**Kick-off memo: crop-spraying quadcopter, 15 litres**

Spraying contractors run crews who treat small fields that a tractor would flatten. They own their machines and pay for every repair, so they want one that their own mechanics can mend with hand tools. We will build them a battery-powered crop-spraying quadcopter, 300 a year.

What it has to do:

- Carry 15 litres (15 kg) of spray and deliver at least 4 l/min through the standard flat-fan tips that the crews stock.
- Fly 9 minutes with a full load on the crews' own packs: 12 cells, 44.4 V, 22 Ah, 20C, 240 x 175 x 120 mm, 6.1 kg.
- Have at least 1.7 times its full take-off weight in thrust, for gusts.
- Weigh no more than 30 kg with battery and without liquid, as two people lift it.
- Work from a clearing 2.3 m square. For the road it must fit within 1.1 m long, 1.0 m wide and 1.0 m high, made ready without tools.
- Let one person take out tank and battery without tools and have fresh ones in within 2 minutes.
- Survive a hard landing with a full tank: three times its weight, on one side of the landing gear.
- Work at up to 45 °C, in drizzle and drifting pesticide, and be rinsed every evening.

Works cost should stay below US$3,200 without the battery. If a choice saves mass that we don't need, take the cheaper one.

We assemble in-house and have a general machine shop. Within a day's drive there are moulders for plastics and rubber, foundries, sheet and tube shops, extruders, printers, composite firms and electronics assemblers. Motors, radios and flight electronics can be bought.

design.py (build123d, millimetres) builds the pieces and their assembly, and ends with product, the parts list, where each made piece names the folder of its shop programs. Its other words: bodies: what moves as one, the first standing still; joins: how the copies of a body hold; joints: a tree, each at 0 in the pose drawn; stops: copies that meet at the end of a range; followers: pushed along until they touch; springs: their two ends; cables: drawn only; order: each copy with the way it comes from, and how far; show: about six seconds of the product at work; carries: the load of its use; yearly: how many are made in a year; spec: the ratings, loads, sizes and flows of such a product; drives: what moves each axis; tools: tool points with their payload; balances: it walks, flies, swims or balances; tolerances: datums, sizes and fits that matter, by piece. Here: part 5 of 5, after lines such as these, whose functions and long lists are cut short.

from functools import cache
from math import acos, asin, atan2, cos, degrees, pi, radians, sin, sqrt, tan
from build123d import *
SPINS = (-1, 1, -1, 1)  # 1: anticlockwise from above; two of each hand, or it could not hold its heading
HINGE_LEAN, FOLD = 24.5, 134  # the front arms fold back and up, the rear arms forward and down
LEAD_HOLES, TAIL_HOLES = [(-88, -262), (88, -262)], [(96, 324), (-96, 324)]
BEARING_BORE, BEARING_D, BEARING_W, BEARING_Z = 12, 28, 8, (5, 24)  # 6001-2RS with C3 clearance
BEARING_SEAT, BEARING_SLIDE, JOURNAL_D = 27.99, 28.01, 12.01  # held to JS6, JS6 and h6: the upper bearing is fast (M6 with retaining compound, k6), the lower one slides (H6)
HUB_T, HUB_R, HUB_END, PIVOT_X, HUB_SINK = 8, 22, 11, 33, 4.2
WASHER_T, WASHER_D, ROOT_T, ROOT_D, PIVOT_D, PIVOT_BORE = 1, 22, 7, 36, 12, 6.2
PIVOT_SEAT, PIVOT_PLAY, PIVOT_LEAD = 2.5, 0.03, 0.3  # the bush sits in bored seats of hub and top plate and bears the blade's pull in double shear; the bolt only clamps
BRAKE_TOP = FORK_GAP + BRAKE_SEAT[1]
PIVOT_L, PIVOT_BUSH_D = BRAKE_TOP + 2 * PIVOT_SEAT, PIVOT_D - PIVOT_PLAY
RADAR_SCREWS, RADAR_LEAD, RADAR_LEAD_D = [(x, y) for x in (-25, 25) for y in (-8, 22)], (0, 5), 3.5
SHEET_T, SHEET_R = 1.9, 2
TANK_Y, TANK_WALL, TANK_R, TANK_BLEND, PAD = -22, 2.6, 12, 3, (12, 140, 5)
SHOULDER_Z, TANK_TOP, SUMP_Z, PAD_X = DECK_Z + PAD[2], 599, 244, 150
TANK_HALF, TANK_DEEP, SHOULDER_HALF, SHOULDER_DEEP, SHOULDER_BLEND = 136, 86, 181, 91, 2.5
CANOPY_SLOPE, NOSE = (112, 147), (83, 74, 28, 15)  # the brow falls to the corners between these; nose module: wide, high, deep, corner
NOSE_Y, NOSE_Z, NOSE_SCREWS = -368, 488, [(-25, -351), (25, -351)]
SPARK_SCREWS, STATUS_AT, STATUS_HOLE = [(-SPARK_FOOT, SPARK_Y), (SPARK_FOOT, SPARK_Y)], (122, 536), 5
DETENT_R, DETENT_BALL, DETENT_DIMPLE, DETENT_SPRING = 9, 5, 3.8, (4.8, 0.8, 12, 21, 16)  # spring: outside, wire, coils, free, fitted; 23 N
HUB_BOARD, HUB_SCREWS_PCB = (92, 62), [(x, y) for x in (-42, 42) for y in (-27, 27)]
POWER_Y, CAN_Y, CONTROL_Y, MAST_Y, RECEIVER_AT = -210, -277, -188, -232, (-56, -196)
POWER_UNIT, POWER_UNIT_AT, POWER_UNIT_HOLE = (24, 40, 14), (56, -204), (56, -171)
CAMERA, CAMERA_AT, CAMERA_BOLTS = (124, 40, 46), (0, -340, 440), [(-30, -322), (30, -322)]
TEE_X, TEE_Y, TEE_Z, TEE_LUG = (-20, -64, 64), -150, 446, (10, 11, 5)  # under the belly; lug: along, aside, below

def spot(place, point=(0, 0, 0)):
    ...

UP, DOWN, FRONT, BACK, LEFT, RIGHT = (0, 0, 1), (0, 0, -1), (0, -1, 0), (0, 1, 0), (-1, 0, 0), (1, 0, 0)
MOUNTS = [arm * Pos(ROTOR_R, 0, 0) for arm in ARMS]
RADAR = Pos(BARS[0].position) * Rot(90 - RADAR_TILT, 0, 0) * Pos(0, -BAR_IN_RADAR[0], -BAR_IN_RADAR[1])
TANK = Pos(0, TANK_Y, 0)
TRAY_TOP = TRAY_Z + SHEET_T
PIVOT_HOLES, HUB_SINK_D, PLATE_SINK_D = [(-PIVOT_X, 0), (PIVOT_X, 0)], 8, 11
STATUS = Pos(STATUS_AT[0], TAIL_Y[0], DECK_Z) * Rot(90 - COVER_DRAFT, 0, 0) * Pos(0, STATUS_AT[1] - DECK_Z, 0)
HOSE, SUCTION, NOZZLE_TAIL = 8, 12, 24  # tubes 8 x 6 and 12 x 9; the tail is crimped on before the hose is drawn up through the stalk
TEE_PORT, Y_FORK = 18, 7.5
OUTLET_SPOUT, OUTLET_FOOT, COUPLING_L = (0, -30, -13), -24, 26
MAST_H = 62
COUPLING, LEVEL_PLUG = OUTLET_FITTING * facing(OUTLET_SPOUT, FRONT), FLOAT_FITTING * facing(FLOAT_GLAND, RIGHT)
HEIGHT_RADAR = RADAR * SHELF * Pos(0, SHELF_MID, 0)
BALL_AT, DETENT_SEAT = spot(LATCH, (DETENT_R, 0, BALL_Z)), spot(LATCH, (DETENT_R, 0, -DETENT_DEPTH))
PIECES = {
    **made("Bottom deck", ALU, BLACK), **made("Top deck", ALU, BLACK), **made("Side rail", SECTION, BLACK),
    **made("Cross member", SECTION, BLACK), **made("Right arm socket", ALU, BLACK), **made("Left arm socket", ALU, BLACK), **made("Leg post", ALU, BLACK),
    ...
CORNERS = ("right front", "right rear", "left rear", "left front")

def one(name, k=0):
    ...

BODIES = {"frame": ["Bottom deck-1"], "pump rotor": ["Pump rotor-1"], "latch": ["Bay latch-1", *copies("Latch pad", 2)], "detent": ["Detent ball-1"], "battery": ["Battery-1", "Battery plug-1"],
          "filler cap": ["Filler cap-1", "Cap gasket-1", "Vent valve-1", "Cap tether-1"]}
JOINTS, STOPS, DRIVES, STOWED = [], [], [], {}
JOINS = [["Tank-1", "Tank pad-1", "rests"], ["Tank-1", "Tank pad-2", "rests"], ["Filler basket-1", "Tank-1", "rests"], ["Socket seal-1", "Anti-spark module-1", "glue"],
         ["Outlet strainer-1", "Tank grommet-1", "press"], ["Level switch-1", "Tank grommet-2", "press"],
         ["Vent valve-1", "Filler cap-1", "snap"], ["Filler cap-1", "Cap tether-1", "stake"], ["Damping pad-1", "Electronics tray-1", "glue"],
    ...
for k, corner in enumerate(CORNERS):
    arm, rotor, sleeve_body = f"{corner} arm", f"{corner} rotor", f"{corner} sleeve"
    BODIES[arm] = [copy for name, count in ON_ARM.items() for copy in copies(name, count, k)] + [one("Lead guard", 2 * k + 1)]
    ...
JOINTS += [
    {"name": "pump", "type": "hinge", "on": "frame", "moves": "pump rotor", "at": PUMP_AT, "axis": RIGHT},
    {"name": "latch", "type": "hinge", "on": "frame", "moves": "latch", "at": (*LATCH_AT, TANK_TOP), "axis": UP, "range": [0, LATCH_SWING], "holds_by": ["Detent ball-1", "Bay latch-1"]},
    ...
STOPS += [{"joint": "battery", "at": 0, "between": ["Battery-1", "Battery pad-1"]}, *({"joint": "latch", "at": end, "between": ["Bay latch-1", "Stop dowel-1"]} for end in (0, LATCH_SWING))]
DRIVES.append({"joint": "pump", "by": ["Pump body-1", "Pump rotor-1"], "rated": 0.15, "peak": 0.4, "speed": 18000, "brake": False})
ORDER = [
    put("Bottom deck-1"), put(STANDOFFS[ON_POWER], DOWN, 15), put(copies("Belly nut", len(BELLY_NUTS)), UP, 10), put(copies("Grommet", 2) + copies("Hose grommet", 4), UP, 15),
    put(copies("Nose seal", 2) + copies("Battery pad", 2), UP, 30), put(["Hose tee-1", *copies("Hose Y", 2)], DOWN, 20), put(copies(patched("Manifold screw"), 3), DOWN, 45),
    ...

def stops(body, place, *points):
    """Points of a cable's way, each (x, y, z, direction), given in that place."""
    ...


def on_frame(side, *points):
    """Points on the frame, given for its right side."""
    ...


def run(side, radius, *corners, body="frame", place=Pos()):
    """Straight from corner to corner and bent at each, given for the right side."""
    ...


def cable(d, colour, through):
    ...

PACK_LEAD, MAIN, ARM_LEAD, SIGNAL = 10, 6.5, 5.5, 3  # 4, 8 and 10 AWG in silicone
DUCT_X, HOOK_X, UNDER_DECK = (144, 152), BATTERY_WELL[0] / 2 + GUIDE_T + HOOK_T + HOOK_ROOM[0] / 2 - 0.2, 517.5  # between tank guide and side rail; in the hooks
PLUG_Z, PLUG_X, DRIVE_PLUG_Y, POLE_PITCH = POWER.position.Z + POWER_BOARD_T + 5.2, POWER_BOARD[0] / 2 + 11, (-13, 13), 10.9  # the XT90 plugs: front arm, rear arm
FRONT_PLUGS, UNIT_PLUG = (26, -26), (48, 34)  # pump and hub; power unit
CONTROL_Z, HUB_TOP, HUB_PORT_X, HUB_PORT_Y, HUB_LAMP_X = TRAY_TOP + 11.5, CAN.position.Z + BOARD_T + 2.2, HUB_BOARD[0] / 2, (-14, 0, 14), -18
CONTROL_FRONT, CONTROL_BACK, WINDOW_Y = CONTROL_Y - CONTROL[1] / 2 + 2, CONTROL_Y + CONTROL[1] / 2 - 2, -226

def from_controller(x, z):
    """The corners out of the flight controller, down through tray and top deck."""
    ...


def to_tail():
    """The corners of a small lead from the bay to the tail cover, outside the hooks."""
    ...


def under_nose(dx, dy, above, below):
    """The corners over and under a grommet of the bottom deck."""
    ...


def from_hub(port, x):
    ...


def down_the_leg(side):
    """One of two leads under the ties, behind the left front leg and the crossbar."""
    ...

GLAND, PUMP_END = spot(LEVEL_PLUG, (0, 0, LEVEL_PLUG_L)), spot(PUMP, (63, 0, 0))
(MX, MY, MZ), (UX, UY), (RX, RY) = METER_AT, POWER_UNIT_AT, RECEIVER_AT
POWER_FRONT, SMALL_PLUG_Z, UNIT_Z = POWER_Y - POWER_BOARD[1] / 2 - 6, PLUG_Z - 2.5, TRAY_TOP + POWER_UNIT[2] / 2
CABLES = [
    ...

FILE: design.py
    *(cable(HOSE, "grey", on_frame(1, (TEE_X[0] + side * TEE_PORT, TEE_Y, TEE_Z, (side, 0, 0)), (x - side * TEE_PORT, TEE_Y, TEE_Z, (side, 0, 0)))) for side, x in zip((-1, 1), TEE_X[1:])),
    cable(4, "black", run(1, 12, (FRONT_PLUGS[0], POWER_FRONT, SMALL_PLUG_Z), (FRONT_PLUGS[0], -278, SMALL_PLUG_Z), *under_nose(-3, -3, 488, 446), (120, -250, PUMP_END.Z), (120, PUMP_END.Y, PUMP_END.Z), PUMP_END)),
    cable(SIGNAL, "white", run(1, 10, *from_controller(17.5, 502), *under_nose(3, -3, 502, 451), (120, -252, PUMP_END.Z + 6), (120, PUMP_END.Y, PUMP_END.Z + 6), PUMP_END + Vector(0, 0, 6))),
    cable(3.5, "black", run(1, 11, *from_controller(14, 497), (56, -238, 497), *under_nose(-1, 4, 497, 457), (128, -205, 457), (156, -150, 457), (TANK_HALF + 8, -90, 457), (TANK_HALF + 3, -4, 457),
                            (TANK_HALF + 3, -4, 290), (TANK_HALF + 1, GLAND.Y, GLAND.Z), GLAND)),
    cable(SIGNAL, "black", run(-1, 10, *from_controller(17.5, 501), *under_nose(-4.5, 2.5, 501, MZ + 2), (-MX, -238, MZ + 2), (-MX, MY - 16, MZ + 2))),
    cable(4, "black", on_frame(1, (FRONT_PLUGS[1], POWER_FRONT, SMALL_PLUG_Z, FRONT), (FRONT_PLUGS[1], -300, 500, (0, -1, 1)), (FRONT_PLUGS[1], -326, 532, UP),
                               (FRONT_PLUGS[1], CAN_Y - HUB_BOARD[1] / 2, HUB_TOP + 0.5, BACK))),
    cable(4, "black", run(1, 12, (UNIT_PLUG[0], POWER_Y + UNIT_PLUG[1], PLUG_Z + 8), (UNIT_PLUG[0], POWER_Y + UNIT_PLUG[1], 504), (*POWER_UNIT_HOLE, 522), (*POWER_UNIT_HOLE, UNIT_Z), (UX, UY + POWER_UNIT[1] / 2, UNIT_Z))),
    cable(3.5, "black", run(1, 13, (UX, UY - POWER_UNIT[1] / 2, UNIT_Z), (UX, -239, UNIT_Z), (28, -239, CONTROL_Z), (28, CONTROL_FRONT, CONTROL_Z))),
    cable(RADAR_LEAD_D, "black", run(-1, 11, *from_hub(2, 72), *under_nose(4, 2.5, 505, 456), (136, -216, 456), (150, -204, 440)) + down_the_leg(1)
          + stops("frame", RADAR, (-30, 2, -56, (1, 0, 0.2)), (*RADAR_LEAD, -24, UP), (*RADAR_LEAD, SHEET_T - 7, UP))),
    cable(RADAR_LEAD_D, "black", run(-1, 11, *from_hub(1, 72), *under_nose(4, -2.5, 505, 451), (134, -219, 451), (146, -208, 438)) + down_the_leg(-1)
          + stops("frame", HEIGHT_RADAR, (-30, 38, 44, (1, 0, -0.3)), (48, 30, 11, RIGHT), (60, 14, 9, FRONT), (44, 0, 9, LEFT))),
    cable(3.5, "black", run(1, 11, *from_hub(1, 76), (96, -256, 520), *under_nose(4, 2.5, 492, 456), (70, -262, 456), (48, -290, CAMERA_AT[2]), (48, CAMERA_AT[1] + CAMERA[1] / 2, CAMERA_AT[2]))),
    cable(2.5, "black", run(-1, 8, (48, CAMERA_AT[1] + CAMERA[1] / 2, CAMERA_AT[2]), (48, -295, CAMERA_AT[2]), *under_nose(-3, -4, 510, CAMERA_AT[2] + 4)[::-1], (82, -250, 526), (80, -250, TRAY_TOP + 7),
                            (6 - RX, -234, TRAY_TOP + 7), (6 - RX, RY - 24, TRAY_TOP + 7))),
    cable(3.5, "black", run(1, 11, *from_hub(0, 68), (68, -305, 508), (22, -325, 508), (22, NOSE_Y + NOSE[2], 508))),
    cable(SIGNAL, "black", run(1, 9.5, *from_hub(2, 73), (73, -146, CONTROL_Z), (24, -146, CONTROL_Z), (24, CONTROL_BACK, CONTROL_Z))),
    cable(2, "black", run(1, 6.5, (HUB_LAMP_X, CAN_Y + HUB_BOARD[1] / 2, HUB_TOP), (HUB_LAMP_X, -231, HUB_TOP), (HUB_LAMP_X, -230.5, UNDER_DECK - 3), (0, -222, UNDER_DECK - 3), (10, -200, UNDER_DECK), *to_tail(),
                          (TAIL_HOLES[0][0] + 5.5, TAIL_HOLES[0][1], STATUS_AT[1]), (STATUS_AT[0], 302, STATUS_AT[1]), spot(STATUS))),
    cable(2.5, "black", on_frame(1, (6, MAST_Y, TRAY_TOP + MAST_H, DOWN), (6, MAST_Y, CONTROL_Z + 14, DOWN), (6, CONTROL_FRONT, CONTROL_Z, BACK))),
    cable(2.5, "black", run(1, 10, (RX, RY + 24, TRAY_TOP + 7), (RX, -146, TRAY_TOP + 7), (-24, -146, CONTROL_Z), (-24, CONTROL_BACK, CONTROL_Z))),
]

SPIN_UP = {f"{corner} rotor": 360 * spin for corner, spin in zip(CORNERS, SPINS)}
product = {
    "name": "Crop spraying quadcopter drone, 15 litres",
    "yearly": 300,
    "pieces": PIECES,
    "bodies": BODIES,
    "joins": JOINS,
    "joints": JOINTS,
    "stops": STOPS,
    "followers": [{"joint": "detent", "between": ["Detent ball-1", "Bay latch-1"], "toward": 1}],
    "springs": [{"copy": "Detent spring-1", "from": ["frame", DETENT_SEAT], "to": ["detent", DETENT_SEAT + Vector(0, 0, DETENT_SPRING[4])]}],
    "drives": DRIVES,
    "tools": [{"on": "Tank-1", "at": [0, TANK_Y, 440], "payload_kg": 15}],
    "balances": True,
    "tolerances": {
        "Stator base": {"features": [{"at": [d / 2, 0, z + BEARING_W / 2], "size": "JS6"} for d, z in zip((BEARING_SLIDE, BEARING_SEAT), BEARING_Z)]},
        "Motor shaft": {"features": [{"at": [JOURNAL_D / 2, 0, BEARING_Z[1]], "size": "h6"}]},
        **{name: {"features": [{"at": [x, y + PIVOT_D / 2, z], "size": "H7", "position": 0.02} for x, y in PIVOT_HOLES]}
           for name, z in (("Blade hub", HUB_T - PIVOT_SEAT / 2), ("Hub top plate", BRAKE_TOP + PIVOT_SEAT / 2))},
        "Blade bush": {"features": [{"at": [PIVOT_BUSH_D / 2, 0, PIVOT_L / 2], "size": "h7"}]}},
    "cables": CABLES,
    "order": ORDER,
    "carries": [{"on": ["Tank-1"], "newtons": 200}],
    "show": [
        {"move": {**{name: 3 * turn for name, turn in SPIN_UP.items()}, "pump": 1080}, "seconds": 2, "steady": True},
        {"move": {name: value for stowed in STOWED.values() for name, value in stowed.items()}, "seconds": 0.8},
        {"move": {f"{corner} fold": FOLD for corner in CORNERS}, "seconds": 1.4},
        {"move": {f"{corner} fold": 0 for corner in CORNERS}, "seconds": 1},
        {"move": {name: 0 for stowed in STOWED.values() for name in stowed}, "seconds": 0.8}],
    "spec": {"grams": 26800,
             # The budget was 23 kg. Its centre of mass lies 30 mm aft of the rotors' middle; with a full tank, 12 mm
             "volts": 44.4, "watts": 5600, "run_hours": 0.15, "rpm": 2800, "use": "outdoor, wet",
             "flows": [{"of": "water", "bar": 0, "in": spot(TANK, (0, 0, TANK_TOP - 20)), "out": spot(COUPLING, (0, 0, COUPLING_L - 3)), "bore": 6}],
             "loads": [{"on": one("Arm tube", k), "newtons": 210, "way": UP, "at": MOUNTS[k].position} for k in range(4)]},
}
